Our customers measure and process 300 mm silicon wafers in small labs and on pilot lines. They need a wafer transfer unit: a cabinet that opens a closed wafer pod, aligns each wafer and passes it in filtered air to an instrument or process tool.

1. Volume is 60 a year. Aim for a build cost of €60,000 each.
2. We build machines in small series. Tooling may cost €6,000 in all, and two fitters build each unit.
3. Pods come one at a time. A full pod weighs 10 kg and holds 25 wafers at 10 mm pitch, the lowest 44 mm above its seat. It sits 900 mm above the floor on three SEMI E57 pins, 12 mm across and 13 mm high. Two stand 115 mm to each side and 80 mm toward the machine from the pod's axis; one stands 120 mm toward the operator.
4. The pod's door follows SEMI E62, with two quarter-turn latches 258 mm apart. The pod opener mounts to SEMI E63.
5. Wafers go to an instrument inside, 350 x 350 mm in plan, or to a tool behind. There the wafer's centre must reach 240 mm past our rear face, at any height from 1,000 to 1,150 mm.
6. Move 120 wafers an hour, each aligned. Touch their backs only.
7. Filtered air must flow down at 0.3 to 0.5 m/s along the whole wafer path, above room pressure.
8. Limits: 1.15 m wide, 2.1 m deep with the pod shelf, 2.5 m high and 600 kg. The operator's screen is not counted. Floors are out by up to 10 mm.
9. Closing motions at the pod may press a trapped hand with 150 N at most. Nobody may reach the moving parts inside while they run.
10. Sites offer 230 V single phase at 16 A, dry air at 6 bar and vacuum at -70 kPa.
11. Two people must be able to exchange the pod opener on site without a hoist.

---

## What one wafer asks for

At 120 an hour a wafer has 30 s. It is picked or placed six times: pod, aligner and tool, out and back. That leaves 5 s for each move, aligning included. At 180°/s half a turn takes 1 s, and the full lift of 333 mm takes 0.74 s at 450 mm/s. One blade is enough; a second would add mass and another vacuum line.

The top slot is 24 x 10 = 240 mm above the lowest. The 333 mm lift carries the wafer plane from 935 to 1,268 mm, which covers the pod and the tool behind.

## Where robot, aligner and instrument stand

The robot stands in the front bay under the filter. Behind it, at 700 mm, a 12 mm stage plate carries the aligner on the left and the instrument on the right. The aligned wafer ends at x = -55 and the plate at x = 363, so 418 x 394 mm stays free.

The column stands 146 mm right of the port's centre line. With two 330 mm links and 400 mm from wrist to wafer centre, the blade reaches y = 626 + √(660² - 146²) + 400 = 1,670 mm. That is 270 mm past the rear face.

| Choice | Taken | Weighed against | Why the other loses |
|---|---|---|---|
| Robot and pod opener | Own assemblies with catalogue motors, reducers and guides | Complete bought units | I expect these two to take most of the €60,000 |
| Arm | Three separately driven joints | Coupled arm that moves its hand only radially | It must stand on the centre line, where an elbow 330 + 50 mm out leaves 60 mm to the panels at 440. Folding left from x = 146 leaves 206 mm |
| Frame | Welded steel tube, 75 x 75 x 3 | Aluminium profile | A third of the stiffness for the same section |
| Tube wall | 3 mm | 5 mm | About 24 m of tube at 4.1 kg/m more adds 98 kg: 618 kg, over the limit |
| Port door lift | Stepper and ball screw | Air cylinder | Wafers are counted on the way down, and a cylinder gives no position between its ends |
| Blade | Alumina | Aluminium | About a fifth of the stiffness at the same thickness |

## Opening a pod without hurting a hand

The pod's carriage moves 70 mm to dock. The port door unlocks the pod's lid, draws it back 60 mm and lowers it 380 mm. The mapping fingers on top of the door then lie 62 mm below the doorway.

Slip clutches limit both screw drives, whose lead is 4 mm:

- Carriage: 2π x 0.08 N m / 0.004 m x 0.9 = 113 N.
- Door, rising: 0.23 N m x 20/30 through the belt gives 217 N at the screw. Less an estimated 102 N of its own weight, a hand gets 115 N.
- Door, closing forward: a 16 mm cylinder at 6 bar gives 201 mm² x 0.6 N/mm² = 121 N.

Unbolted and let down on its two jack screws, the opener stands on its own castors and rollers. Its hoses part at one keyed coupling and its cables at two plugs, so it wheels away. Its weight lies 66 mm in front of the jacks and would tip it, so its two top bolts stay in, a turn loose. Their holes in the frame run on downward by 36 mm, and the wheels stand after 29 mm; only then do these bolts come out. Where the floor is 10 mm low the wheels need 39 mm, but the opener's plate meets the frame's ledges after 34, so ledges and holes must allow more travel before release.

## Carrying a wafer between its neighbours

Between two wafers there is 10 - 0.775 = 9.2 mm. The blade is 3 mm thick with 0.4 mm rims, which leaves 5.8 mm for play, sag and lifting. The thick hand ends 228 mm from the wrist and the wafer begins at 250, so the hand stays clear of the stack.

Three suction rims 17 mm inside hold with 3 x 227 mm² x 0.07 N/mm² = 48 N; the wafer weighs 1.25 N.

The lift has a 400 W motor: 1.27 N m on a 10 mm lead gives about 720 N. Strain wave reducers of 50:1 turn the three joints.

## Air that goes one way

The filter's opening is 540 mm square. At 0.45 m/s it passes 0.54² x 0.45 x 3,600 = 472 m³/h. Air goes down through a perforated deck and leaves mainly by 36 floor slots. A second filter unit over the rear bay would cost money, and this 600 mm one does not fit the bay's 398 mm depth, so I left it out. That misses the downflow: a shallower unit must go there, and the front one needs a wider filter, for 0.131 m³/s over the front bay's 0.48 m² gives 0.27 m/s, and the present filter's whole clear 552 mm square would give only 0.29. Both changes add cost, mass and current; the filters' sizes, their fans and the roof over them have to be worked out.

## Skins bolted from inside

Most panels are held by 44 M5 x 90 bolts from inside, through both tube walls. The 9 mm holes let each bolt float 2 mm every way, which takes up welding and folding scatter. The 15 mm washers cover those holes and shut the tubes off from the clean bays.

## What the pieces are made of

At 60 a year and €6,000 for tools, almost everything must come from programs, not dies.

| Pieces | Material | Process | What it asks of the shape |
|---|---|---|---|
| Frame | S235 | Sawn tube, laser-cut plate, welding, powder | Straight or mitred saw cuts |
| Skins, doors, hatch | DC01, 1.5 mm | Laser, bend, powder | Bend radius 1.5, except at the cabinet's rounded corners; flanges stop 3.5 short of corners |
| Filter case | 5052 | Laser, bend, weld | Flat walls; only the inlet, of 3003, is spun |
| Port and robot structure | 6061 | Milling, turning, anodising | Rounded inside corners |
| Deck | Stainless 304 | Laser, electropolish | Two halves, removable round the column |
| Pins, hook, shafts | Stainless 303 | Turning, milling | Round forms with flats |
| Latch keys | 17-4PH | Turning, milling | 5 mm stems |
| Panes | Antistatic polycarbonate | Milled from sheet | Flat, rounded corners |
| Shelf cover | ABS | Vacuum forming | Sloping sides, one single-sided tool |
| Blade | Alumina | Firing, grinding | Two flat layers, vacuum channel between |

Motors, reducers, ball screws, rails, belts, cylinders, valves, fan, filter, switchgear, computer and screen are bought.

## Order of building

1. Weld and coat the frame; fit its feet.
2. Bolt on the fixed skins from inside, while the frame is empty.
3. Set in the robot's body.
4. Build the pod opener on the bench, wheel it up and bolt it on.
5. Fit electrical plate, stage plate, drives and aligner.
6. Lay the deck, then mount the arm.
7. Fit filter unit, roof, light tower and screen; hang the doors.

## Check against the brief

| Need | Verdict |
|---|---|
| 1. Cost | Not costed; own robot and opener, plain tube and folded sheet serve it |
| 2. Tooling, two fitters | Not costed; chiefly one forming tool and one spinning mandrel. Labour to be tested |
| 3. Pod seat and pins | Met: 900 mm, standard positions; the carriage's strength and sag under the 10 kg pod have to be worked out |
| 4. Door and mounting | Latch spacing met, 258 mm; fit with pods and the E63 mounting to be tested |
| 5. Instrument | Room met: 418 x 394 mm free; handover not shown, as the arm cannot fold far enough to come in straight at the middle: a slanting path, or a place off the middle, must be worked out with the instrument's opening |
| 5. Tool behind | Met: 270 mm, at all heights from 1,000 to 1,150 mm |
| 6. 120 an hour | To be tested |
| 6. Backs only | Met: blade rims and aligner chuck |
| 7. Downflow | 0.45 m/s intended at the filter's opening, to be tested; **missed** at 0.27 m/s where it spreads to the sides and the pod's doorway; **missed** over aligner and stage, which have no filter above |
| 7. Overpressure | To be tested |
| 8. Size | Met: 1,042 wide over socket cap and gauge, 1,866 deep, 2,260 high |
| 8. Mass | 520 kg estimated; to be weighed |
| 8. Floor | Met: feet adjust ±15 mm |
| 9. Trapped hand | Docking and shutting met by calculation: 121 N at most; clutch settings to be tested. **Missed** at the lowering door, 319 N, which a hand can reach until the doorway has its safety switches |
| 9. Guards | **Missed** at the empty doorway, which lets a hand in; elsewhere locked and interlocked, to be tested |
| 10. Supplies | Power met: 4.6 A for the drives + 3.1 A for control and fan = 7.7 A. Air and vacuum use to be tested |
| 11. Exchange | **Missed** where the floor is over 5 mm low, until the let-down has more travel; elsewhere to be tested; on its wheels it tips at about 13° by estimate, so it needs a level floor |

Trade-offs I accept, save where a change is named:

- The arm can reach past the right wall: 146 + 380 = 526 mm, against 440. Its stop pins protect the leads, not the wall, so the controller's limits must keep it 10 mm off that wall; they are still to be set, and proved on the first machine.
- Going down, the door's weight adds to its drive: 217 + 102 = 319 N, behind the port plate. A hand can get there through an empty doorway, so safety switches must stop door and arm whenever neither the shut door nor a docked pod fills it. Where they sit, and how their two channels cross the opener's plugs to the safety relay, has to be worked out.
- The opener's side cheeks and plate are reamed together, as are door and arm. They are replaced as sets.
- The hatch's two finger slots, 90 x 36 mm, would leak air and let a hand in, so pocket pulls like the side bands' close them. They go in last, for the hatch's hinge pins are fitted through these slots.
- The opener's drives lose their heat through 38 slots in its base, 82 mm above the floor. One vent of 210 x 225 mm would let a hand reach the door lift's belt. The slots are 8 mm wide, which calls for 20 mm to the nearest moving part (ISO 13857); the belt's clutch is 82 mm away. They leave 60% of that vent's area.

## Slow air, an open doorway and a short let-down

The changes to the filters, the doorway's safety switches and the opener's longer let-down are not yet in the model that follows. All three hold up its release: the first for need 7, the second for people's safety, the third for need 11.

design.py (build123d, millimetres) builds the pieces and their assembly, and ends with product, the parts list, where each made piece names the folder of its shop programs. Its other words: bodies: what moves as one, the first standing still; joins: how the copies of a body hold; joints: a tree, each at 0 in the pose drawn; stops: copies that meet at the end of a range; loops: pins that close a linkage; couples: gears, screws, belts and cables; order: each copy with the way it comes from, and how far; show: about six seconds of the product at work; carries: the load of its use; yearly: how many are made in a year; spec: the ratings, loads, sizes and flows of such a product; drives: what moves each axis; tools: tool points with their payload; harnesses: wires and cables with their ends, holds and runs, cut to length; tolerances: datums, sizes and fits that matter, by piece. Part 1 of 13:

FILE: design.py
"""Single-port EFEM for 300 mm wafers: enclosure, fan filter unit, load port, four-axis robot and aligner.

x runs along the front from its middle, y from the front skin to the rear, z up from the floor.
Frame, skins and port are drawn from these datums; robot, links, aligner and bought units from their own axes.
"""

import math

from build123d import *


# ======================================================================================================================
# Main sizes
# ======================================================================================================================
WIDTH, DEPTH, HEIGHT = 1000, 1400, 1690
SIDE = WIDTH / 2
CORNER_R = 30
SKIRT_Z, BAND_Z = 40, 1390  # lower edge of the skins and of the upper band
SKIN_DEPTH = 60  # from the outer face to the frame
SHEET, GAP = 1.5, 2  # skin thickness, which is also its bend radius; gap between panels
TUBE, TUBE_R = 75, 9
TUBE_WALL = 3
FLOOR_Z, DECK_Z, CEILING_Z = 140, 700, 1380  # top faces of the frame's three lower rings
CROSS_Y = 792  # front face of the cross members between the two bays
PORT_HALF, PORT_TOP = 235, 1386  # SEMI E63 port face
POD_Z = 900  # SEMI E15.1 pod seating height
ROBOT_X, ROBOT_Y = 146, 626
ALIGNER_X, ALIGNER_Y = -205, 1055
WAFER_D, WAFER_T = 300, 0.775  # SEMI M1

FRAME_X, FRAME_Y0, FRAME_Y1 = SIDE - SKIN_DEPTH, SKIN_DEPTH, DEPTH - SKIN_DEPTH  # the frame's outer faces
INNER_X, INNER_Y0, INNER_Y1 = FRAME_X - TUBE, FRAME_Y0 + TUBE, FRAME_Y1 - TUBE
BAY_Y0 = CROSS_Y + TUBE
BAY_Y = (BAY_Y0 + INNER_Y1) / 2  # middle of the rear bay
FFU_Y = (INNER_Y0 + CROSS_Y) / 2  # middle of the front bay

RIGHT, LEFT, BACK, FRONT, UP, DOWN = (1, 0, 0), (-1, 0, 0), (0, 1, 0), (0, -1, 0), (0, 0, 1), (0, 0, -1)
BOTH, SIDES = (1, -1), ("right", "left")
CUT = Mode.SUBTRACT
HERE = Location()
HALF_TURN = Pos(0, DEPTH, 0) * Rot(0, 0, 180)  # from the right side to the left


# ======================================================================================================================
# Features: each adds to, or cuts from, the part that is being built
# ======================================================================================================================
def outline(corners):
    """A face through corners (u, v) or (u, v, radius)."""
    points, spans = [Vector(*c[:2]) for c in corners], []
    for k, (corner, p) in enumerate(zip(corners, points)):
        radius = corner[2] if len(corner) > 2 else 0
        a, b = (points[k - 1] - p).normalized(), (points[(k + 1) % len(points)] - p).normalized()
        if radius:
            half = math.acos(a.dot(b)) / 2
            leg, sag = radius / math.tan(half), radius / math.sin(half) - radius
            spans.append([p + a * leg, p + (a + b).normalized() * sag, p + b * leg])
        else:
            spans.append([p])
    edges = []
    for span, following in zip(spans, spans[1:] + spans[:1]):
        if len(span) == 3:
            edges.append(Edge.make_three_point_arc(*span))
        if (following[0] - span[-1]).length > 1e-6:
            edges.append(Edge.make_line(span[-1], following[0]))
    return Face(Wire(edges))


def rect(u0, u1, v0, v1, r=0):
    return [(u0, v0, r), (u1, v0, r), (u1, v1, r), (u0, v1, r)]


def mirrored(half):
    """The corners of a right half, and those of the left half after them."""
    return [*half, *[(-c[0], *c[1:]) for c in reversed(half)]]


def slab(axis, corners, start, end, mode=Mode.ADD):
    """Extrudes an outline along an axis: corners are (y, z) for "x", (x, z) for "y" and (x, y) for "z"."""
    plane, way = {"x": (Plane.YZ, RIGHT), "y": (Plane.XZ, BACK), "z": (Plane.XY, UP)}[axis]
    face = outline(corners).moved(Pos(Vector(way) * min(start, end)) * plane.location)
    extrude(face, amount=abs(end - start), dir=way, mode=mode)


def block(x0, x1, y0, y1, z0, z1, r=0, axis="z", mode=Mode.ADD):
    """A block between six planes; its edges along the axis have the radius r."""
    u, v, w = {"x": ((y0, y1), (z0, z1), (x0, x1)), "y": ((x0, x1), (z0, z1), (y0, y1)), "z": ((x0, x1), (y0, y1), (z0, z1))}[axis]
    slab(axis, rect(*u, *v, r), *w, mode)


def pose(at, way=UP, x=None):
    """The place whose z axis points along way."""
    return Plane(origin=at, z_dir=way, x_dir=x or (RIGHT if abs(way[0]) < 1e-9 else (-way[1], way[0], 0))).location


def rods(d, starts, way, length, mode=Mode.ADD):
    with Locations(*[pose(at, way) for at in starts]):
        Cylinder(d / 2, length, align=(Align.CENTER, Align.CENTER, Align.MIN), mode=mode)


def holes(d, starts, way, depth):
    rods(d, starts, way, depth, CUT)


def disc(d, z0, z1, x=0, y=0, mode=Mode.ADD):
    rods(d, [(x, y, min(z0, z1))], UP, abs(z1 - z0), mode)


def bore(d, z0, z1, x=0, y=0):
    disc(d, z0, z1, x, y, CUT)


def turned(profile, at=(0, 0, 0), way=UP, mode=Mode.ADD):
    """Revolves corners (radius, height) about an axis."""
    revolve(outline(profile).moved(pose(at, way) * Plane.XZ.location), Axis(at, way), mode=mode)


def hexagon(flats):
    return [c[:2] for c in ring(flats / math.cos(math.pi / 6), 6)]


def ring(circle, count, z=0, start=0, x=0, y=0):
    """Points evenly spaced on a pitch circle."""
    turns = [math.radians(start + k * 360 / count) for k in range(count)]
    return [(x + circle / 2 * math.cos(a), y + circle / 2 * math.sin(a), z) for a in turns]


def square(pitch_x, pitch_y, z=0, x=0, y=0):
    return [(x + i * pitch_x / 2, y + j * pitch_y / 2, z) for i in BOTH for j in BOTH]


def folded(path, t=SHEET, side=1):
    """The section of a bent sheet. One face runs through path, the metal lies to its left (side -1: to its right).
    The inside radius of a bend is t, or the corner's third number."""
    points, near, far = [Vector(*c[:2]) for c in path], [], []
    runs = [(b - a).normalized() for a, b in zip(points, points[1:])]
    for k, (corner, p) in enumerate(zip(path, points)):
        a, b = runs[max(k - 1, 0)], runs[min(k, len(runs) - 1)]
        q = p + Vector(-a.Y - b.Y, a.X + b.X) * (side * t / (1 + a.dot(b)))
        turn, inside = a.cross(b).Z * side, corner[2] if len(corner) > 2 else t
        radii = (0, 0) if abs(turn) < 1e-9 else (inside + t, inside) if turn > 0 else (inside, inside + t)
        near.append((p.X, p.Y, radii[0]))
        far.append((q.X, q.Y, radii[1]))
    return near + far[::-1]


RELIEF = 2 * SHEET + 0.5  # a flange ends this far from the corner of a pan


# ======================================================================================================================
# Screws: a set places its screws, and gives the pieces their holes
# ======================================================================================================================
CAP, BUTTON, SUNK, SET, SEMS = "Cap screw", "Button screw", "Sunk screw", "Set screw", "Sems screw"
SEMS_WASHER = (15, 1.2)  # the large washer that is captive under a sems screw's head
STANDARD = {CAP: "ISO4762", BUTTON: "ISO7380", SUNK: "ISO10642", SET: "ISO4026"}
PITCH = {3: 0.5, 4: 0.7, 5: 0.8, 6: 1, 8: 1.25, 10: 1.5, 12: 1.75, 16: 2}
CLEARANCE = {3: 3.4, 4: 4.5, 5: 5.5, 6: 6.6, 8: 9}
CAP_HEAD = {3: 5.5, 4: 7, 5: 8.5, 6: 10, 8: 13}
CAP_KEY = {3: 2.5, 4: 3, 5: 4, 6: 5, 8: 6}
LOW_KEY = {3: 2, 4: 2.5, 5: 3, 6: 4, 8: 5}
SCREWS = []


class Screws:
    """Like screws. Their heads bear at seats, sunk so far under the face; they point along way and clamp the length grip.
    The set is repeated at each of the places, on the body, or bodies, named."""

    def __init__(self, kind, d, length, seats, way, grip, body="frame", places=(HERE,), sunk=0):
        self.kind, self.d, self.length, self.seats, self.way, self.grip, self.sunk = kind, d, length, seats, way, grip, sunk
        self.piece = f"{kind} M{d}x{length}"
        self.places = [place * pose(seat, tuple(-Vector(way))) for place in places for seat in seats]
        first = 1 + sum(len(s.names) for s in SCREWS if s.piece == self.piece)
        self.names = [f"{self.piece}-{first + k}" for k in range(len(self.places))]
        self.bodies = [name for name in ([body] * len(places) if isinstance(body, str) else body) for _ in seats]
        SCREWS.append(self)

    def along(self, distance):
        return [Vector(seat) + Vector(self.way) * distance for seat in self.seats]


def cleared(*sets):
    """Clearance holes, with their counterbores and countersinks."""
    for s in sets:
        holes(CLEARANCE[s.d], s.along(-0.5), s.way, s.grip + 1)
        if s.kind == SUNK:
            with Locations(*[pose(seat, s.way) for seat in s.seats]):
                Cone(1.12 * s.d, s.d / 2, 0.62 * s.d, align=(Align.CENTER, Align.CENTER, Align.MIN), mode=CUT)
        elif s.sunk:
            holes(CAP_HEAD[s.d] + 1, s.along(-s.sunk), s.way, s.sunk)


TENSION = 1  # a motor shifts this far each way to tighten its belt


def slotted(d, spots, z0, z1, turn=0):
    """Holes through a level plate, drawn out along x, or at an angle to it, for tightening a belt."""
    for x, y, *_ in spots:
        slot = outline(rect(-d / 2 - TENSION, d / 2 + TENSION, -d / 2, d / 2, d / 2))
        extrude(slot.moved(Pos(x, y, z0) * Rot(0, 0, turn)), amount=z1 - z0, dir=UP, mode=CUT)


def tapped(*sets, depth=None):
    """Tapped holes, three pitches deeper than the screws reach unless a depth is given."""
    for s in sets:
        holes(s.d, s.along(s.grip), s.way, depth or s.length - s.grip + 3 * PITCH[s.d])


def tapped_at(s, depth):
    """Tapped holes for a set that is drawn in another piece's coordinates."""
    with Locations(*[at * Pos(0, 0, -s.grip - depth / 2) for at in s.places]):
        Cylinder(s.d / 2, depth, mode=CUT)


def make_screw(kind, d, length):
    tip = [(0, -length), (0.4 * d, -length), (d / 2, 0.1 * d - length)]
    top = {CAP: d, BUTTON: 0.55 * d}.get(kind, 0)
    head = {
        CAP: [(d / 2, 0), (CAP_HEAD[d] / 2, 0), (CAP_HEAD[d] / 2, 0.9 * d), (CAP_HEAD[d] / 2 - 0.1 * d, d)],
        BUTTON: [(d / 2, 0), (0.95 * d, 0), (0.95 * d, 0.08 * d), (0.7 * d, top, 0.6 * d)],
        SUNK: [(d / 2, -0.62 * d), (1.12 * d, 0)],
        SET: [(d / 2, 0)],
    }[kind]
    with BuildPart() as screw:
        turned([*tip, *head, (0, top)])
        slab("z", hexagon({CAP: CAP_KEY[d], SET: d / 2}.get(kind, LOW_KEY[d])), top - 0.45 * d, top, CUT)
    return screw.part


def make_sems_screw(d, length):
    """Its washer bears on z = 0."""
    across, thick = SEMS_WASHER
    head = make_screw(CAP, d, length)
    with BuildPart() as screw:
        add(head.moved(Pos(0, 0, thick)))
        disc(across, 0, thick)
    return screw.part


def make_nut(d, flats, high):
    with BuildPart() as nut:
        slab("z", hexagon(flats), 0, high)
        bore(d, 0, high)
    return nut.part


def make_sleeve(outside, inside, z0, z1):
    """Spacers, pillars and bearing rings."""
    with BuildPart() as sleeve:
        turned(rect(inside / 2, outside / 2, z0, z1))
    return sleeve.part


def make_dowel(d, length):
    with BuildPart() as dowel:
        turned([(0, 0), (0.4 * d, 0), (d / 2, 0.1 * d), (d / 2, length - 0.1 * d), (0.4 * d, length), (0, length)])
    return dowel.part


def make_pillar(d, length, thread, deep=3):
    """A round pillar, tapped at both ends, so many diameters deep."""
    with BuildPart() as pillar:
        turned([(0, 0), (d / 2 - 0.5, 0), (d / 2, 0.5), (d / 2, length - 0.5), (d / 2 - 0.5, length), (0, length)])
        bore(thread, 0, deep * thread)
        bore(thread, length - deep * thread, length)
    return pillar.part


def threads(d, starts, way, depth, male=False, pitch=None):
    """Threads as product lists them."""
    return [{"male": male, "d": d, "pitch": pitch or PITCH[d], "from": list(at), "to": list(Vector(at) + Vector(way) * depth)} for at in starts]


# ======================================================================================================================
# Frame: welded square tube
# ======================================================================================================================
BASE_Z = FLOOR_Z - TUBE
LOW_Z, MID_Z, HIGH_Z = FLOOR_Z - TUBE / 2, DECK_Z - TUBE / 2, CEILING_Z - TUBE / 2  # axes of the three lower rings
MID_POST_Y = 700
FLOOR_CROSS_Y = 470
JAMB_X, JAMB_T = 200, 25
RAIL_X, RAIL, RAIL_WALL = 305, 20, 2.5  # deck rails
FOOT_SPOTS, FOOT_PLATE_T = ((447, 53), (451, 1289)), 20  # the stems rise beside the base tubes
FOOT_ADJUST = 15  # each way, with the plate's whole thread engaged
FOOT_PLATE_Z = BASE_Z - FOOT_PLATE_T
FOOT_D, FOOT_THREAD, FOOT_PLATE_W, FOOT_PLATE_ENDS = 65, 16, 70, (-25, 100)
FLOOR_LAP, FLOOR_SLOT, FLOOR_SLOT_PITCH, FLOOR_ROWS = 20, (170, 6), (200, 50), (6, 4, 2)
CEILING_T, CEILING_OPENING, CEILING_LAP = 3, 540, 25
BED_Z, BED_HALF, BED_YS = FLOOR_Z + 10, 180, (FLOOR_CROSS_Y + 20, CROSS_Y + 40)
BED_VENT_D, BED_VENT_Y = 140, ROBOT_Y + 40
STAGE_T, GUSSET_T = 12, 8
STAGE_HOLE = 40  # the stage plate's screws from the tubes
DOWEL_D, DOWEL_L, DOWEL_SLOT_L = 5, 20, 8  # of the port's cheeks, its door and the aligner
FEET = [Pos(s * x, y, 0) for x, y in FOOT_SPOTS for s in BOTH]

# Seams of the skin along the sides and the rear
BAND_SEAM_Y, FRONT_SEAM_Y, MID_SEAM_Y, REAR_SEAM_Y, SIDE_SEAM_Z = 150, 250, 727, 1250, 660
REAR_SEAM_X = 350
LIP, LIP_HOLE = 30, 18  # return lips that lie on the frame, and their nuts from the seam
POST_HOLE_Y = 112
# The skins' bolts pass through both walls, and their washers shut the holes: the tubes' raw insides are closed off from the bays.
# At 2.5 N m a bolt presses with 2.5 kN, and the wall bears 8 kN
THROUGH_BOLT, TAB_BOLT, THROUGH_THREAD = 90, 10, 22
FLOAT_HOLE = 9  # a skin's bolt floats 2 each way, for the scatter of welding and folding
BAND_TAB_ZS, BAND_TAB_W = (1535, 1585), 30


def skin_bolts(s, spots, grip=TUBE, length=THROUGH_BOLT):
    """Bolts from inside, through a side tube or a tab at (y, z), into a skin's clinch nuts."""
    return Screws(SEMS, 5, length, [(s * (FRAME_X - grip), y, z) for y, z in spots], (s, 0, 0), grip)


def end_bolts(s, spots):
    """The same through a front (-1) or rear (1) tube at (x, z)."""
    return Screws(SEMS, 5, THROUGH_BOLT, [(x, INNER_Y1 if s > 0 else INNER_Y0, z) for x, z in spots], (0, s, 0), TUBE)


FRONT_COVER_BOLTS = {s: [skin_bolts(s, [(FRONT_SEAM_Y - LIP_HOLE, z) for z in (LOW_Z, HIGH_Z)]),
                         end_bolts(-1, [(s * (PORT_HALF + 1 + LIP_HOLE), z) for z in (LOW_Z, MID_Z, HIGH_Z)])] for s in BOTH}
REAR_COVER_BOLTS = {s: [skin_bolts(s, [(DEPTH - POST_HOLE_Y, z) for z in (200, 1250)]),
                        end_bolts(1, [(s * (REAR_SEAM_X + 38), z) for z in (230, 1220)])] for s in BOTH}
END_BAND_BOLTS = [[skin_bolts(s, [(y, z) for z in (1430, 1580)]) for s in BOTH] for y in (POST_HOLE_Y, DEPTH - POST_HOLE_Y)]
BAND_TAB_YS = (BAND_SEAM_Y + LIP_HOLE, REAR_SEAM_Y - LIP_HOLE)
SIDE_BAND_BOLTS = {s: skin_bolts(s, [(y, z) for y in BAND_TAB_YS for z in BAND_TAB_ZS], TUBE_WALL, TAB_BOLT) for s in BOTH}
LOWER_PANEL_BOLTS = {s: skin_bolts(s, [(MID_SEAM_Y + LIP_HOLE, z) for z in (LOW_Z, 580)]
                                   + [(REAR_SEAM_Y - LIP_HOLE, z) for z in (LOW_Z, 645)]) for s in BOTH}
LEFT_FRONT_BOLTS = skin_bolts(-1, [(y, z) for y in (FRONT_SEAM_Y + LIP_HOLE, MID_SEAM_Y - LIP_HOLE) for z in (LOW_Z, HIGH_Z)])
LEFT_REAR_BOLTS = skin_bolts(-1, [(y, z) for y in (MID_SEAM_Y + LIP_HOLE, REAR_SEAM_Y - LIP_HOLE) for z in (670, HIGH_Z)])
REAR_PANEL_BOLTS = end_bolts(1, [(s * (REAR_SEAM_X - LIP_HOLE), HIGH_Z) for s in BOTH])
SKIN_BOLTS = list(SCREWS)

HINGE_X, HINGE_YS = SIDE - 7, (FRONT_SEAM_Y + 8, REAR_SEAM_Y - 8)  # concealed pivots
HINGES = [Pos(HINGE_X, HINGE_YS[0], z) for z in (LOW_Z, 1333)] + [Pos(HINGE_X, HINGE_YS[1], z) * Rot(180, 0, 0) for z in (674, 1333)]
CATCHES = [pose((FRAME_X, y, z), RIGHT) for y, z in ((670, LOW_Z), (670, HIGH_Z + 8), (790, HIGH_Z + 8))]
INTERLOCKS = [pose((FRAME_X, y, HIGH_Z + 3), RIGHT) for y in (592, 868)] + [pose((FRAME_X, 672, 400), RIGHT, UP)]  # doors and hatch
HINGE_SCREWS = Screws(CAP, 5, 16, [(FRAME_X + 8 - HINGE_X, y, 0) for y in (78, 94)], LEFT, 8, places=HINGES)
CATCH_SCREWS = Screws(BUTTON, 4, 8, [(s * 17, 0, 3) for s in BOTH], DOWN, 3, places=CATCHES)
INTERLOCK_SIZE, INTERLOCK_EAR, INTERLOCK_SLOT_X = (80, 30, 42), 12, 26
INTERLOCK_SCREWS = Screws(BUTTON, 4, 8, [(s * (INTERLOCK_SIZE[0] + INTERLOCK_EAR) / 2, 0, 3) for s in BOTH], DOWN, 3, places=INTERLOCKS)
REAR_SILL_SCREWS = Screws(BUTTON, 4, 8, [(x, FRAME_Y1 - 20, DECK_Z + SHEET) for x in (-300, -180, -60)], DOWN, SHEET)
REAR_HATCH_SCREWS = Screws(CAP, 6, 20, [(s * 300, DEPTH, z) for s in BOTH for z in (LOW_Z, MID_Z)], FRONT, SHEET)
ROOF_SCREWS = [Screws(BUTTON, 4, 8, [(x, y - s * (GAP + SHEET), HEIGHT - 18) for x in (-250, 0, 250)], (0, s, 0), GAP + SHEET)
               for s, y in ((-1, BAY_Y0), (1, INNER_Y1))]
DECK_T = 2
DECK_SCREWS = Screws(BUTTON, 4, 6, [(s * RAIL_X, y, DECK_Z + DECK_T) for s in BOTH for y in (217, 417, 617)[:2 if s > 0 else 3]]
                     + [(x, 817, DECK_Z + DECK_T) for x in (-300, -50, 350)], DOWN, DECK_T)
STAGE_SCREWS = Screws(CAP, 6, 20, square(2 * (INNER_X - STAGE_HOLE), INNER_Y1 - BAY_Y0 - 2 * STAGE_HOLE, DECK_Z - 6, y=BAY_Y), DOWN,
                      STAGE_T - 6, sunk=6)
PORT_BOLT_X, PORT_BOLT_HOLE, HEAVY_WASHER = 218, 14, 4  # the port floats 3 each way until it is bolted
PORT_BOLTS = Screws(CAP, 8, 40, [(s * PORT_BOLT_X, FRAME_Y0 + JAMB_T + HEAVY_WASHER, z) for s in BOTH for z in (200, 800, 1270)], FRONT,
                    JAMB_T + HEAVY_WASHER)  # SEMI E63
JACK_X, JACK_Y, PORT_LEDGE_Z, PORT_LEDGE_T = 100, 30, (32, 46), 20
PORT_LEDGES = [Pos(s * JACK_X, 0, 0) for s in BOTH]
ROBOT = Pos(ROBOT_X, ROBOT_Y, 0)
ROBOT_LEGS = [(s * 158, y) for s in BOTH for y in (-72, 108)]
ROBOT_BASE_Z = (186, 201)
ROBOT_BASE_T = ROBOT_BASE_Z[1] - ROBOT_BASE_Z[0]
LEG_D, LEG_THREAD, LEG_PITCH, LEG_ADJUST = 30, 16, 1.5, 3  # hollow levelling screws
ROBOT_BOLT_Z = ROBOT_BASE_Z[1] + HEAVY_WASHER
ROBOT_BOLTS = Screws(CAP, 8, 65, [(x, y, ROBOT_BOLT_Z) for x, y in ROBOT_LEGS], DOWN, ROBOT_BOLT_Z - BED_Z, places=[ROBOT])
FFU, FFU_HALF = Pos(0, FFU_Y, CEILING_Z + CEILING_T), 300
FFU_SIDES = [FFU * Rot(0, 0, 90 * k) for k in range(4)]
FFU_SCREWS = Screws(BUTTON, 5, 10, [(FFU_HALF + 12, y, SHEET) for y in (-210, 0, 210)], DOWN, SHEET, places=FFU_SIDES)
TOWER_X, TOWER_Y, TOWER_Z, TOWER_BRACKET_T = -340, 156, 1680, 3
TOWER_SCREWS = Screws(BUTTON, 4, 8, [(TOWER_X + s * 10, INNER_Y0 + TOWER_BRACKET_T, 1642) for s in BOTH], FRONT, TOWER_BRACKET_T)
MONITOR_X, MONITOR_Z = -400, 1493
MONITOR_SCREWS = Screws(CAP, 6, 20, [(MONITOR_X, -4, MONITOR_Z + s * 58) for s in BOTH], BACK, 4 + SHEET, sunk=6)
PLATE_T = 3  # electrical plate and drive bracket
PANEL_SCREWS = Screws(CAP, 6, 20, [(s * 250, BAY_Y0 + PLATE_T, z) for s in BOTH for z in (LOW_Z + 10, MID_Z - 10)], FRONT, PLATE_T)
BRACKET_YS = (280, 500)
BRACKET_FOOT_SCREWS = Screws(BUTTON, 5, 10, [(INNER_X + 22, y, FLOOR_Z + PLATE_T) for y in BRACKET_YS], DOWN, PLATE_T)
BRACKET_TOP_SCREWS = Screws(BUTTON, 4, 6, [(RAIL_X + RAIL / 2 + PLATE_T, y, DECK_Z - RAIL / 2) for y in BRACKET_YS], LEFT, PLATE_T)
FRAME_SCREWS = [HINGE_SCREWS, CATCH_SCREWS, INTERLOCK_SCREWS, REAR_SILL_SCREWS, *ROOF_SCREWS, DECK_SCREWS, TOWER_SCREWS, PANEL_SCREWS,
                BRACKET_FOOT_SCREWS, BRACKET_TOP_SCREWS, FFU_SCREWS, ROBOT_BOLTS]


def frame_drillings(member, wall):
    """The holes of a frame member for the bolts and screws that meet it: diameter, middle, and whether it is tapped."""
    room = member.bounding_box()
    drilled = [(s, FLOAT_HOLE, start, False) for s in SKIN_BOLTS if s.grip == TUBE for start in (0, TUBE - TUBE_WALL)]
    spots = [(d, place * Pos(0, 0, -start - wall / 2), tap) for s, d, start, tap in drilled + [(s, s.d, s.grip, True) for s in FRAME_SCREWS]
             for place in s.places]
    return [spot for spot in spots if all(low < v < high for low, v, high in zip(room.min, spot[1].position, room.max))]


def frame_holes(member, wall=TUBE_WALL):
    for d, middle, _ in frame_drillings(member, wall):
        with Locations(middle):
            Cylinder(d / 2, wall + 0.2, mode=CUT)


def make_tube(axis, u, v, start, end, mitre=None, size=TUBE, wall=TUBE_WALL, r=TUBE_R):
    """A frame tube along an axis, with its lower corner at (u, v). mitre: its outline from above."""
    with BuildPart() as tube:
        slab(axis, rect(u, u + size, v, v + size, r), start, end)
        slab(axis, rect(u + wall, u + size - wall, v + wall, v + size - wall, r - wall), start, end, CUT)
        if mitre:
            slab("z", mitre, v - 1, v + size + 1, Mode.INTERSECT)
        frame_holes(tube.part, wall)
    return tube.part


def make_ring_side(s, top):
    mitre = [(s * (FRAME_X + 1), FRAME_Y0 - 1), (s * (FRAME_X + 1), FRAME_Y1 + 1), (s * (INNER_X - 1), INNER_Y1 - 1),
             (s * (INNER_X - 1), INNER_Y0 + 1)]
    return make_tube("y", min(s * INNER_X, s * FRAME_X), top - TUBE, FRAME_Y0, FRAME_Y1, mitre)


def make_ring_end(s, top):
    outer, inner = (FRAME_Y1, INNER_Y1) if s > 0 else (FRAME_Y0, INNER_Y0)
    return make_tube("x", min(outer, inner), top - TUBE, -FRAME_X, FRAME_X, mirrored([(FRAME_X + 1, outer + s), (INNER_X - 1, inner - s)]))


def make_cross_tube(y, top):
    return make_tube("x", y, top - TUBE, -INNER_X, INNER_X)


def make_side_tube(s, top, start):
    return make_tube("y", min(s * INNER_X, s * FRAME_X), top - TUBE, start, INNER_Y1)


def make_post(s, y, top=HEIGHT - TUBE):
    return make_tube("z", min(s * INNER_X, s * FRAME_X), y, FLOOR_Z, top)


def make_jamb_stay():
    return make_tube("x", FRAME_Y0, DECK_Z - TUBE, PORT_HALF, INNER_X)


def make_deck_rail(s):
    return make_tube("y", s * RAIL_X - RAIL / 2, DECK_Z - RAIL, INNER_Y0, CROSS_Y, size=RAIL, wall=RAIL_WALL, r=2 * RAIL_WALL)


STAYS = [HERE, Pos(0, 0, 2 * MID_Z) * Rot(0, 180, 0)]


def make_tube_cap():
    half = TUBE / 2 - 1
    with BuildPart() as cap:
        block(-half, half, -half, half, 0, TUBE_WALL, TUBE_R - 1)
    return cap.part


def make_jamb():
    """The top bolt's hole runs on downward: left in loosely, that bolt keeps the port upright while it sinks onto its wheels"""
    top, r, drop = PORT_BOLTS.seats[2][2], PORT_BOLT_HOLE / 2, BASE_PLATE_Z[0] - PORT_LEDGE_Z[1]
    with BuildPart() as jamb:
        block(JAMB_X, PORT_HALF, FRAME_Y0, FRAME_Y0 + JAMB_T, FLOOR_Z, CEILING_Z - TUBE)
        holes(PORT_BOLT_HOLE, [at for at in PORT_BOLTS.along(PORT_BOLTS.grip) if at.Z < top - 1], BACK, JAMB_T)
        block(PORT_BOLT_X - r, PORT_BOLT_X + r, FRAME_Y0, FRAME_Y0 + JAMB_T, top - drop - r, top + r, r, "y", CUT)
    return jamb.part


def make_port_ledge():
    """The port is wheeled over its toe, and climbs on two jack screws to its height and level"""
    (under, top), toe, root, heel = PORT_LEDGE_Z, JACK_Y - 15, FRAME_Y0 + TUBE_R, INNER_Y0 - FLOOR_LAP - 5
    with BuildPart() as ledge:
        slab("x", [(toe, under, 3), (heel, under, 10), (heel, BASE_Z), (root, BASE_Z), (root, top, 5), (toe, top, 3)],
             -PORT_LEDGE_T / 2, PORT_LEDGE_T / 2)
    return ledge.part


def make_foot_plate():
    with BuildPart() as plate:
        block(*FOOT_PLATE_ENDS, -FOOT_PLATE_W / 2, FOOT_PLATE_W / 2, 0, FOOT_PLATE_T, 20)
        bore(FOOT_THREAD, 0, FOOT_PLATE_T)
    return plate.part


def make_foot():
    """The site's seismic clamps hold its base down."""
    base, stem, rim, neck = FOOT_D / 2, FOOT_THREAD / 2, 10, 15
    with BuildPart() as foot:
        turned([(0, 0), (base, 0), (base, rim, 2), (stem + 4, neck), (stem, neck), (stem, BASE_Z + FOOT_ADJUST),
                (0, BASE_Z + FOOT_ADJUST)])
        slab("z", hexagon(19), neck, neck + 7)
    return foot.part


def make_floor_plate():
    """Its slots let the clean air out and hold 3 Pa over the room; its edges fold down to the skins' lower flanges"""
    edge, notch, front, rear = INNER_X + FLOOR_LAP, 320, 180, 1230  # the notches clear the foot plates
    skirt_x, skirt_y = FRAME_X - 0.5, FRAME_Y1 - 0.5
    with BuildPart() as floor:
        slab("z", mirrored([(notch, INNER_Y0 - FLOOR_LAP), (notch, front, 5), (edge, front), (edge, rear), (notch, rear, 5),
                            (notch, INNER_Y1 + FLOOR_LAP)]), BASE_Z - SHEET, BASE_Z)
        slab("y", folded(mirrored([(skirt_x, SKIRT_Z), (skirt_x, BASE_Z)])), front, rear)
        slab("x", folded([(skirt_y, SKIRT_Z), (skirt_y, BASE_Z), (rear, BASE_Z)]), -notch, notch)
        with BuildSketch(Plane.XY.offset(BASE_Z)):
            for y, rows in zip(((INNER_Y0 + FLOOR_CROSS_Y) / 2, (FLOOR_CROSS_Y + TUBE + CROSS_Y) / 2, BAY_Y), FLOOR_ROWS):
                with Locations((0, y)):
                    with GridLocations(*FLOOR_SLOT_PITCH, 3, rows):
                        SlotOverall(*FLOOR_SLOT)
        extrude(amount=-SHEET, mode=CUT)
    return floor.part


def make_robot_bed():
    with BuildPart() as bed:
        block(ROBOT_X - BED_HALF, ROBOT_X + BED_HALF, *BED_YS, FLOOR_Z, BED_Z, 10)
        bore(BED_VENT_D, FLOOR_Z, BED_Z, ROBOT_X, BED_VENT_Y)  # the robot's air leaves downward
        frame_holes(bed.part, BED_Z - FLOOR_Z)
    return bed.part


GROMMET_HOLE, CEILING_HOLE = 20, 25
CEILING_GROMMETS = [Pos(344, y, CEILING_Z + CEILING_T) for y in (175, 215)]
BULKHEAD_GROMMET = pose((410, CROSS_Y + 38, CEILING_Z + 22), FRONT)
PRESSURE_PICKUP = pose((385, CROSS_Y + 38 + SHEET, CEILING_Z + 14), BACK)  # the well is at the room's pressure


def make_grommet(hole, wall):
    r, bore_r, lip = hole / 2, hole / 2 - 2.5, 1.8
    with BuildPart() as grommet:
        turned([(bore_r, lip, 0.4), (r + 2.5, lip, 0.7), (r + 2.5, 0), (r, 0), (r, -wall), (r + 1, -wall), (r - 0.5, -wall - lip),
                (bore_r, -wall - lip, 0.4)])
    return grommet.part


def make_pressure_pickup():
    with BuildPart() as pickup:
        turned([(2, 14), (5.5, 14, 1), (5.5, 0), (4, 0), (4, -SHEET), (4.25, -SHEET), (3.5, -SHEET - 3), (3.5, -10), (1.25, -10), (1.25, 2), (2, 2)])
    return pickup.part


def make_ceiling_plate():
    half, edge, notch_x, notch_y = CEILING_OPENING / 2, INNER_X + CEILING_LAP, INNER_X - 6, INNER_Y0 + 6
    with BuildPart() as ceiling:
        slab("z", mirrored([(notch_x, INNER_Y0 - CEILING_LAP), (notch_x, notch_y, 5), (edge, notch_y), (edge, CROSS_Y + CEILING_LAP)]),
             CEILING_Z, CEILING_Z + CEILING_T)
        block(-half, half, FFU_Y - half, FFU_Y + half, CEILING_Z, CEILING_Z + CEILING_T, 10, mode=CUT)
        holes(CEILING_HOLE, [at.position for at in CEILING_GROMMETS], DOWN, CEILING_T)
        frame_holes(ceiling.part, CEILING_T)
    return ceiling.part


def make_bulkhead():
    """Parts the open well of the filter unit from the clean rear bay."""
    y, top, flange = BULKHEAD_GROMMET.position.Y, HEIGHT - TUBE, 22
    with BuildPart() as bulkhead:
        slab("x", folded([(y + flange, CEILING_Z), (y, CEILING_Z), (y, top), (y + flange, top)], side=-1), -FRAME_X, FRAME_X)
        holes(GROMMET_HOLE, [BULKHEAD_GROMMET.position], BACK, SHEET)
        holes(8, [PRESSURE_PICKUP.position], FRONT, SHEET)
    return bulkhead.part


GUSSETS = [Pos(s * INNER_X, y, DECK_Z - STAGE_T - GUSSET_T) * Rot(0, 0, turn)
           for s, y, turn in ((-1, BAY_Y0, 0), (1, BAY_Y0, 90), (1, INNER_Y1, 180), (-1, INNER_Y1, 270))]


def make_stage_gusset():
    leg, snipe = 70, 8
    with BuildPart() as gusset:
        slab("z", [(snipe, 0), (leg, 0), (leg, STAGE_HOLE), (STAGE_HOLE, leg), (0, leg), (0, snipe)], 0, GUSSET_T)
        bore(STAGE_SCREWS.d, 0, GUSSET_T, STAGE_HOLE, STAGE_HOLE)
    return gusset.part


BOSSES = [pose(at, s.way) for s in (REAR_HATCH_SCREWS, MONITOR_SCREWS) for at in s.along(s.grip)]
LIFTING_BOSSES = [pose((x, y, HEIGHT - TUBE / 2), (x / FRAME_X, 0, 0)) for x, y, _ in square(2 * FRAME_X, 920, y=DEPTH / 2)]


def make_cover_boss():
    """Stands between the frame and a skin: four for the electrical cover, two for the monitor's arm"""
    return make_pillar(25, SKIN_DEPTH - SHEET, MONITOR_SCREWS.d, 3.75)


def make_lifting_boss():
    """Takes an M12 swivel hoist ring while the side bands are off"""
    thread, r, high = 12, 20, 22
    with BuildPart() as boss:
        turned([(thread / 2, 0), (r, 0), (r, high - 1), (r - 1, high), (thread / 2, high)])
    return boss.part


BAND_TABS = [turn * Pos(0, y, 0) for turn in (HERE, HALF_TURN) for y in BAND_TAB_YS]


def make_band_tab():
    """Hangs under a top tube. A side band's bolts are reached here from the well, or through the stage door's opening"""
    top, foot = HEIGHT - TUBE, BAND_TAB_ZS[0] - BAND_TAB_W / 2
    with BuildPart() as tab:
        slab("y", folded([(FRAME_X, foot), (FRAME_X, top), (FRAME_X - 45, top)], TUBE_WALL), -BAND_TAB_W / 2, BAND_TAB_W / 2)
        holes(FLOAT_HOLE, [(FRAME_X, 0, z) for z in BAND_TAB_ZS], LEFT, TUBE_WALL)
    return tab.part


def make_interlock_bracket():
    (_, y, z), half = INTERLOCKS[2].position, INTERLOCK_SIZE[0] / 2 + INTERLOCK_EAR + 3
    with BuildPart() as bracket:
        slab("z", folded([(FRAME_X, y - 15), (FRAME_X, MID_POST_Y), (FRAME_X - 45, MID_POST_Y)], PLATE_T), z - half, z + half)
        frame_holes(bracket.part, PLATE_T)
    return bracket.part


# ======================================================================================================================
# Deck, stage plate and roof
# ======================================================================================================================
DECK_HALF, DECK_Y0, DECK_Y1, DECK_HOLE, DECK_PITCH = 348, 166, 830, 20, 50
COLUMN_D, COLUMN_ROOM = 150, 6
DECK_SEAM_Y, DECK_SEAM_GAP = 667, 1
ALIGNER = Pos(ALIGNER_X, ALIGNER_Y, DECK_Z)
ALIGNER_MID, ALIGNER_BOLT_X, ALIGNER_BASE_T, ALIGNER_WAY_D = 60, 85, 10, 30
ALIGNER_BOLTS = Screws(CAP, 6, 20, square(2 * ALIGNER_BOLT_X, 160, ALIGNER_BASE_T, y=ALIGNER_MID), DOWN, ALIGNER_BASE_T, places=[ALIGNER])
ALIGNER_DOWELS, ALIGNER_WAY = [(s * ALIGNER_BOLT_X, ALIGNER_MID, 0) for s in BOTH], (0, 100, 0)  # the way is for its cables and hose


def make_deck(half):
    """The front (-1) or rear (1) half. They part at the column, and come out with the robot in its place."""
    slant, shift = ROBOT_X + ROBOT_Y, half * DECK_SEAM_GAP / 2  # right of the column the seam runs forward at 45 degrees
    seam = [(-SIDE, DECK_SEAM_Y), (slant - DECK_SEAM_Y, DECK_SEAM_Y), (SIDE, slant - SIDE)]
    spots = [(DECK_PITCH * (i - 6.5), CROSS_Y - DECK_PITCH * j) for i in range(14) for j in range(13)]
    spots = [(x, y, DECK_Z) for x, y in spots if math.dist((x, y), (ROBOT_X, ROBOT_Y)) > COLUMN_D / 2 + DECK_HOLE
             and (y > DECK_SEAM_Y or abs(x + y - slant) > DECK_HOLE)]
    with BuildPart() as deck:
        slab("z", mirrored([(DECK_HALF, DECK_Y0, 3), (DECK_HALF, MID_POST_Y, 2), (INNER_X - 1, MID_POST_Y, 2), (INNER_X - 1, DECK_Y1, 3)]), DECK_Z,
             DECK_Z + DECK_T)
        slab("z", [*[(x, y + shift) for x, y in seam], (SIDE, half * DEPTH), (-SIDE, half * DEPTH)], DECK_Z, DECK_Z + DECK_T, Mode.INTERSECT)
        bore(COLUMN_D + 2 * COLUMN_ROOM, DECK_Z, DECK_Z + DECK_T, ROBOT_X, ROBOT_Y)
        holes(DECK_HOLE, spots, UP, DECK_T)
        cleared(DECK_SCREWS)
    return deck.part


def make_stage_plate():
    with BuildPart() as plate:
        block(GAP - INNER_X, INNER_X - GAP, BAY_Y0 + GAP, INNER_Y1 - GAP, DECK_Z - STAGE_T, DECK_Z, 6)
        cleared(STAGE_SCREWS)
        holes(6, [ALIGNER.position + at for at in ALIGNER_BOLTS.along(ALIGNER_BOLTS.grip)], DOWN, STAGE_T)
        holes(DOWEL_D, [ALIGNER.position + at for at in ALIGNER_DOWELS], DOWN, STAGE_T)
        holes(ALIGNER_WAY_D, [ALIGNER.position + ALIGNER_WAY], DOWN, STAGE_T)
    return plate.part


ROOF_X, ROOF_Y0, ROOF_Y1, ROOF_Z = INNER_X - GAP, BAY_Y0 + GAP, INNER_Y1 - GAP, HEIGHT - 28


def make_roof_cover():
    with BuildPart() as roof:
        slab("y", folded([(ROOF_X, ROOF_Z), (ROOF_X, HEIGHT), (-ROOF_X, HEIGHT), (-ROOF_X, ROOF_Z)]), ROOF_Y0 + RELIEF, ROOF_Y1 - RELIEF)
        slab("x", folded([(ROOF_Y1, ROOF_Z), (ROOF_Y1, HEIGHT), (ROOF_Y0, HEIGHT), (ROOF_Y0, ROOF_Z)]), RELIEF - ROOF_X, ROOF_X - RELIEF)
        cleared(*ROOF_SCREWS)
    return roof.part


def make_roof_gasket():
    with BuildPart() as gasket:
        block(-INNER_X, INNER_X, BAY_Y0, INNER_Y1, ROOF_Z, ROOF_Z + 18, 2)
        block(-ROOF_X, ROOF_X, ROOF_Y0, ROOF_Y1, ROOF_Z, HEIGHT, mode=CUT)
        cleared(*ROOF_SCREWS)
    return gasket.part


# ======================================================================================================================
# Skins, windows and doors
# ======================================================================================================================
EDGE = GAP / 2  # a panel's edge from its seam
RIM = 57  # width of the upper and lower flanges
PANEL_TOP = BAND_Z - EDGE
PULL_W, PULL_H = 90, 36
BAND_PULL_YS, BAND_PULL_Z = (300, 1100), 1590
HATCH_Y0, HATCH_Y1, HATCH_Z0, HATCH_Z1, HATCH_DEPTH = 275, 695, 143, 618, 15
HATCH_PULL_YS, HATCH_PULL_Z = (385, 585), 548
RECESS_Y0, RECESS_Y1, RECESS_X = 783, 1215, 428
WINDOW_H, WINDOW_Z = 600, 1007
WINDOW_WS, WINDOW_YS = (425, 475), ((FRONT_SEAM_Y + MID_SEAM_Y) / 2, (MID_SEAM_Y + REAR_SEAM_Y) / 2)  # front and rear bay
PANE_T, PANE_ROOM, RING_T, RING_W, RING_LAP, REBATE, REVEAL = 5, 1.5, 4, 10, 7, 20, 48
CABLE_SLOT_X, CABLE_SLOT_Z, CABLE_SLOT_W, CABLE_SLOT_H = -313, 1500, 36, 118
REAR_WINDOW_X, REAR_WINDOW_Z0, REAR_WINDOW_Z1 = 280, 720, 1287
DOOR_DEPTH, LATCH_DEPTH = 55, 40  # door flanges; the shallow one swings past its neighbour
BUTTON_X, STOP_Z, BUTTON_ZS = 309, 1254, (1157, 1107, 1057)
CLINCH_HOLE, BUTTON_HOLE = 6.4, 22.3
TOOL_SOCKET, HOST_SOCKET = (pose((-SIDE, 1130, z), LEFT) for z in (420, 250))  # to the process tool
TOOL_THREAD, HOST_THREAD, TOOL_SOCKET_BACK, HOST_SOCKET_BACK = 20, 22, 12, 30
WINDOWS = [[pose((s * (SIDE - SHEET), y, WINDOW_Z), (s, 0, 0)) for s in BOTH] for y in WINDOW_YS]
PANE_SCREWS = Screws(BUTTON, 5, 10, [(s * (REAR_WINDOW_X + 18), DEPTH + PANE_T, z) for s in BOTH for z in (750, WINDOW_Z, 1264)], FRONT, PANE_T)
CLINCHED = [*SKIN_BOLTS, PANE_SCREWS]


def clinched(*sets):
    """Holes for the clinch nuts that these screws go into."""
    for s in sets:
        holes(CLINCH_HOLE, s.along(s.grip), s.way, SHEET)


def make_clinch_nut():
    with BuildPart() as nut:
        turned([(2.5, -0.9), (CLINCH_HOLE / 2, -0.9), (CLINCH_HOLE / 2, 0), (4.35, 0), (4.35, 2), (2.5, 2)])
    return nut.part


def corner_cover(s, x, face_y, end_y, lip):
    """A rounded corner from x on the front or rear face to end_y on the side, with a flange and a lip at each end."""
    way = math.copysign(1, end_y - face_y)
    path = [(x + lip, face_y + way * SKIN_DEPTH), (x, face_y + way * SKIN_DEPTH), (x, face_y), (SIDE, face_y, CORNER_R - SHEET),
            (SIDE, end_y), (FRAME_X, end_y), (FRAME_X, end_y - way * lip)]
    slab("z", folded([(s * p[0], *p[1:]) for p in path], side=s * way), SKIRT_Z, PANEL_TOP)


def make_front_cover(s):
    with BuildPart() as cover:
        corner_cover(s, PORT_HALF + GAP, 0, FRONT_SEAM_Y - EDGE, LIP)
        clinched(*FRONT_COVER_BOLTS[s])
        if s > 0:
            holes(BUTTON_HOLE, [(BUTTON_X, 0, z) for z in (STOP_Z, *BUTTON_ZS)], BACK, SHEET)
    return cover.part


def make_rear_cover(s):
    with BuildPart() as cover:
        corner_cover(s, REAR_SEAM_X + EDGE, DEPTH, REAR_SEAM_Y + EDGE, 50)
        block(s * (FRAME_X - 1), s * (FOOT_SPOTS[1][0] + 30), REAR_SEAM_Y, INNER_Y1 + 50, 0, BASE_Z + 2 * FOOT_ADJUST + 2, mode=CUT)  # the foot
        clinched(*REAR_COVER_BOLTS[s])
    return cover.part


COVER_CAPS = [Pos(0, 0, PANEL_TOP - SHEET), Pos(0, 0, PANEL_TOP) * Rot(0, 180, 0)]
COVER_FLOOR_Z = 120
COVER_CAPS += [Pos(0, 0, COVER_FLOOR_Z - PANEL_TOP) * at for at in COVER_CAPS]


def make_cover_cap(x, y):
    """Shuts a corner cover at its top, and beside the base tubes"""
    x0, x1, y1 = x + SHEET, SIDE - SHEET, y - SHEET
    with BuildPart() as cap:
        slab("z", [(x0, SHEET, 2), (x1, SHEET, CORNER_R - SHEET), (x1, y1, 2), (SIDE - RIM, y1), (SIDE - RIM, RIM, 2), (x0, RIM)], 0, SHEET)
    return cap.part


def make_end_band(monitor):
    end = BAND_SEAM_Y - EDGE
    with BuildPart() as band:
        slab("z", folded(mirrored([(FRAME_X, end - 50), (FRAME_X, end), (SIDE, end), (SIDE, 0, CORNER_R - SHEET)]), side=-1), BAND_Z + EDGE,
             HEIGHT - SHEET)
        clinched(*END_BAND_BOLTS[0])
        if monitor:
            cleared(MONITOR_SCREWS)
            with BuildSketch(Plane.XZ):
                with Locations((CABLE_SLOT_X, CABLE_SLOT_Z)):
                    SlotOverall(CABLE_SLOT_H, CABLE_SLOT_W, rotation=90)
            extrude(amount=-SHEET, mode=CUT)
    return band.part


def make_band_cap():
    with BuildPart() as cap:
        slab("z", mirrored([(SIDE, 0, CORNER_R), (SIDE, BAND_SEAM_Y - EDGE), (SIDE - RIM, BAND_SEAM_Y - EDGE), (SIDE - RIM, RIM, 2)]), 0, SHEET)
    return cap.part


def side_pan(s, y0, y1, z0, z1, depths=None):
    """A pan on the right (1) or left (-1) side. Its upright flanges have lips, or, on a door, the two depths given."""
    if depths:
        path, rim = [(SIDE - depths[0], y0), (SIDE, y0), (SIDE, y1), (SIDE - depths[1], y1)], DOOR_DEPTH
    else:
        path, rim = [(FRAME_X, y0 + LIP), (FRAME_X, y0), (SIDE, y0), (SIDE, y1), (FRAME_X, y1), (FRAME_X, y1 - LIP)], RIM
    slab("z", folded([(s * x, y) for x, y in path], side=s), z0 + RELIEF, z1 - RELIEF)
    slab("y", folded([(s * x, z) for x, z in ((SIDE - rim, z0), (SIDE, z0), (SIDE, z1), (SIDE - rim, z1))], side=s), y0 + RELIEF, y1 - RELIEF)


def side_opening(s, y, z, wide, high, r=1):
    slab("x", rect(y - wide / 2, y + wide / 2, z - high / 2, z + high / 2, r), s * SIDE, s * (SIDE - SHEET), CUT)


def window_opening(s, bay):
    side_opening(s, WINDOW_YS[bay], WINDOW_Z, WINDOW_WS[bay], WINDOW_H)
    if s < 0:  # a fixed panel's lips let the window's frame pass
        with Locations((-FRAME_X, WINDOW_YS[bay], WINDOW_Z)):
            Box(2 * SHEET, WINDOW_WS[bay] + 2 * RING_W + GAP, WINDOW_H + 2 * RING_W + GAP, mode=CUT)


def make_side_band():
    with BuildPart() as band:
        side_pan(1, BAND_SEAM_Y + EDGE, REAR_SEAM_Y - EDGE, BAND_Z + EDGE, HEIGHT)
        for y in BAND_PULL_YS:
            side_opening(1, y, BAND_PULL_Z, PULL_W, PULL_H)
        clinched(SIDE_BAND_BOLTS[1])
    return band.part


def make_service_door():
    with BuildPart() as door:
        side_pan(1, FRONT_SEAM_Y + EDGE, MID_SEAM_Y - EDGE, SKIRT_Z, PANEL_TOP, (DOOR_DEPTH, LATCH_DEPTH))
        window_opening(1, 0)
        block(SIDE - SHEET, SIDE, HATCH_Y0, HATCH_Y1, HATCH_Z0, HATCH_Z1, 1, "x", CUT)
    return door.part


def make_stage_door():
    with BuildPart() as door:
        side_pan(1, MID_SEAM_Y + EDGE, REAR_SEAM_Y - EDGE, SIDE_SEAM_Z + EDGE, PANEL_TOP, (LATCH_DEPTH, DOOR_DEPTH))
        window_opening(1, 1)
    return door.part


def make_lower_panel(s):
    with BuildPart() as panel:
        side_pan(s, MID_SEAM_Y + EDGE, REAR_SEAM_Y - EDGE, SKIRT_Z, SIDE_SEAM_Z - EDGE)
        if s > 0:
            block(SIDE - SHEET, SIDE, RECESS_Y0, RECESS_Y1, HATCH_Z0, HATCH_Z1, 1, "x", CUT)
        else:
            for thread, at in ((TOOL_THREAD, TOOL_SOCKET), (HOST_THREAD, HOST_SOCKET)):
                holes(thread + 0.3, [at.position], RIGHT, SHEET)
        clinched(LOWER_PANEL_BOLTS[s])
    return panel.part


def make_tool_socket():
    """M23, twelve poles: the stop chain in and out, and the slit's handshake.
    Its screw-on cap bridges the outside stop loop while no process tool is docked"""
    r = TOOL_THREAD / 2
    with BuildPart() as socket:
        turned([(0, -TOOL_SOCKET_BACK), (r, -TOOL_SOCKET_BACK), (r, 0), (11.5, 0), (11.5, 7), (13.5, 7), (13.5, 22), (11, 24), (11, 32, 2), (0, 32)])
        slab("z", hexagon(26), 0, 5)
    return socket.part

def make_host_socket():
    """An RJ45 jack on each side of the panel"""
    r, back, face = HOST_THREAD / 2, -HOST_SOCKET_BACK, 4
    with BuildPart() as socket:
        turned([(0, back), (r - 0.5, back), (r - 0.5, -12), (r, -12), (r, 0), (15, 0), (15, face, 1), (0, face)])
        mouths({"outer": ("RJ45", Pos(0, 0, face)), "inner": ("RJ45", pose((0, 0, back), DOWN))})
    return socket.part


def make_left_front_panel():
    with BuildPart() as panel:
        side_pan(-1, FRONT_SEAM_Y + EDGE, MID_SEAM_Y - EDGE, SKIRT_Z, PANEL_TOP)
        window_opening(-1, 0)
        clinched(LEFT_FRONT_BOLTS)
    return panel.part


def make_left_rear_panel():
    with BuildPart() as panel:
        side_pan(-1, MID_SEAM_Y + EDGE, REAR_SEAM_Y - EDGE, SIDE_SEAM_Z + EDGE, PANEL_TOP)
        window_opening(-1, 1)
        clinched(LEFT_REAR_BOLTS)
    return panel.part


def make_rear_panel():
    """Its sill lies on the stage ring; the pane comes off where a process tool is docked."""
    x = REAR_SEAM_X - EDGE
    with BuildPart() as panel:
        slab("z", folded(mirrored([(x - LIP, FRAME_Y1), (x, FRAME_Y1), (x, DEPTH)])), DECK_Z + RELIEF, PANEL_TOP - RELIEF)
        slab("x", folded([(FRAME_Y1 - 10, DECK_Z), (DEPTH, DECK_Z), (DEPTH, PANEL_TOP), (DEPTH - RIM, PANEL_TOP)]), RELIEF - x, x - RELIEF)
        block(-320, -40, FRAME_Y1 - 32, FRAME_Y1, DECK_Z, DECK_Z + SHEET, 4)  # tab for the sill screws
        block(-REAR_WINDOW_X, REAR_WINDOW_X, DEPTH - SHEET, DEPTH, REAR_WINDOW_Z0, REAR_WINDOW_Z1, 5, "y", CUT)
        clinched(REAR_PANEL_BOLTS, PANE_SCREWS)
        cleared(REAR_SILL_SCREWS)
    return panel.part


def make_rear_pane():
    with BuildPart() as pane:
        block(-REAR_WINDOW_X - 35, REAR_WINDOW_X + 35, DEPTH, DEPTH + PANE_T, REAR_WINDOW_Z0 - 13, REAR_WINDOW_Z1 + 20, 8, "y")
        cleared(PANE_SCREWS)
    return pane.part


def make_electrical_cover():
    x, top = REAR_SEAM_X - EDGE, DECK_Z - GAP
    with BuildPart() as cover:
        slab("z", folded(mirrored([(x, DEPTH - RIM), (x, DEPTH)])), SKIRT_Z + RELIEF, top - RELIEF)
        slab("x", folded([(DEPTH - RIM, SKIRT_Z), (DEPTH, SKIRT_Z), (DEPTH, top), (DEPTH - RIM, top)]), RELIEF - x, x - RELIEF)
        cleared(REAR_HATCH_SCREWS)
    return cover.part


SEAL_X = FRAME_X + 12
SEAM_GASKETS = [*[(f"{end} {side} cover", Pos(s * SEAL_X, y, 0)) for end, y in (("Front", FRONT_SEAM_Y), ("Rear", REAR_SEAM_Y))
                  for side, s in zip(SIDES, BOTH)],
                ("Service door", Pos(SIDE - 11, MID_SEAM_Y, 0)), ("Left front panel", Pos(-SEAL_X, MID_SEAM_Y, 0)),
                *[(f"Rear {side} cover", Pos(s * REAR_SEAM_X, FRAME_Y1 + 12, 0) * Rot(0, 0, 90)) for side, s in zip(SIDES, BOTH)]]


def make_seam_gasket():
    """Foam tape 3 thick, squeezed in the gap between two skins"""
    with BuildPart() as gasket:
        block(-5, 5, -EDGE, EDGE, BASE_Z + 5, PANEL_TOP - 4)
    return gasket.part


def make_band_gasket():
    with BuildPart() as gasket:
        block(SEAL_X - 5, SEAL_X + 5, BAND_SEAM_Y + 5, REAR_SEAM_Y - 5, PANEL_TOP, PANEL_TOP + GAP)
    return gasket.part


# Closed-cell foam parts the filter unit's well, and the room, from the clean bays
BAND_PLUG_T, TOP_SEAL_W, TOP_SEAL_Z = 40, 10, (HEIGHT - 16, HEIGHT - SHEET)
BULKHEAD_Y = BULKHEAD_GROMMET.position.Y
BAND_PLUGS = [Pos(0, BULKHEAD_Y, 0) * Rot(0, 0, turn) for turn in (0, 180)]
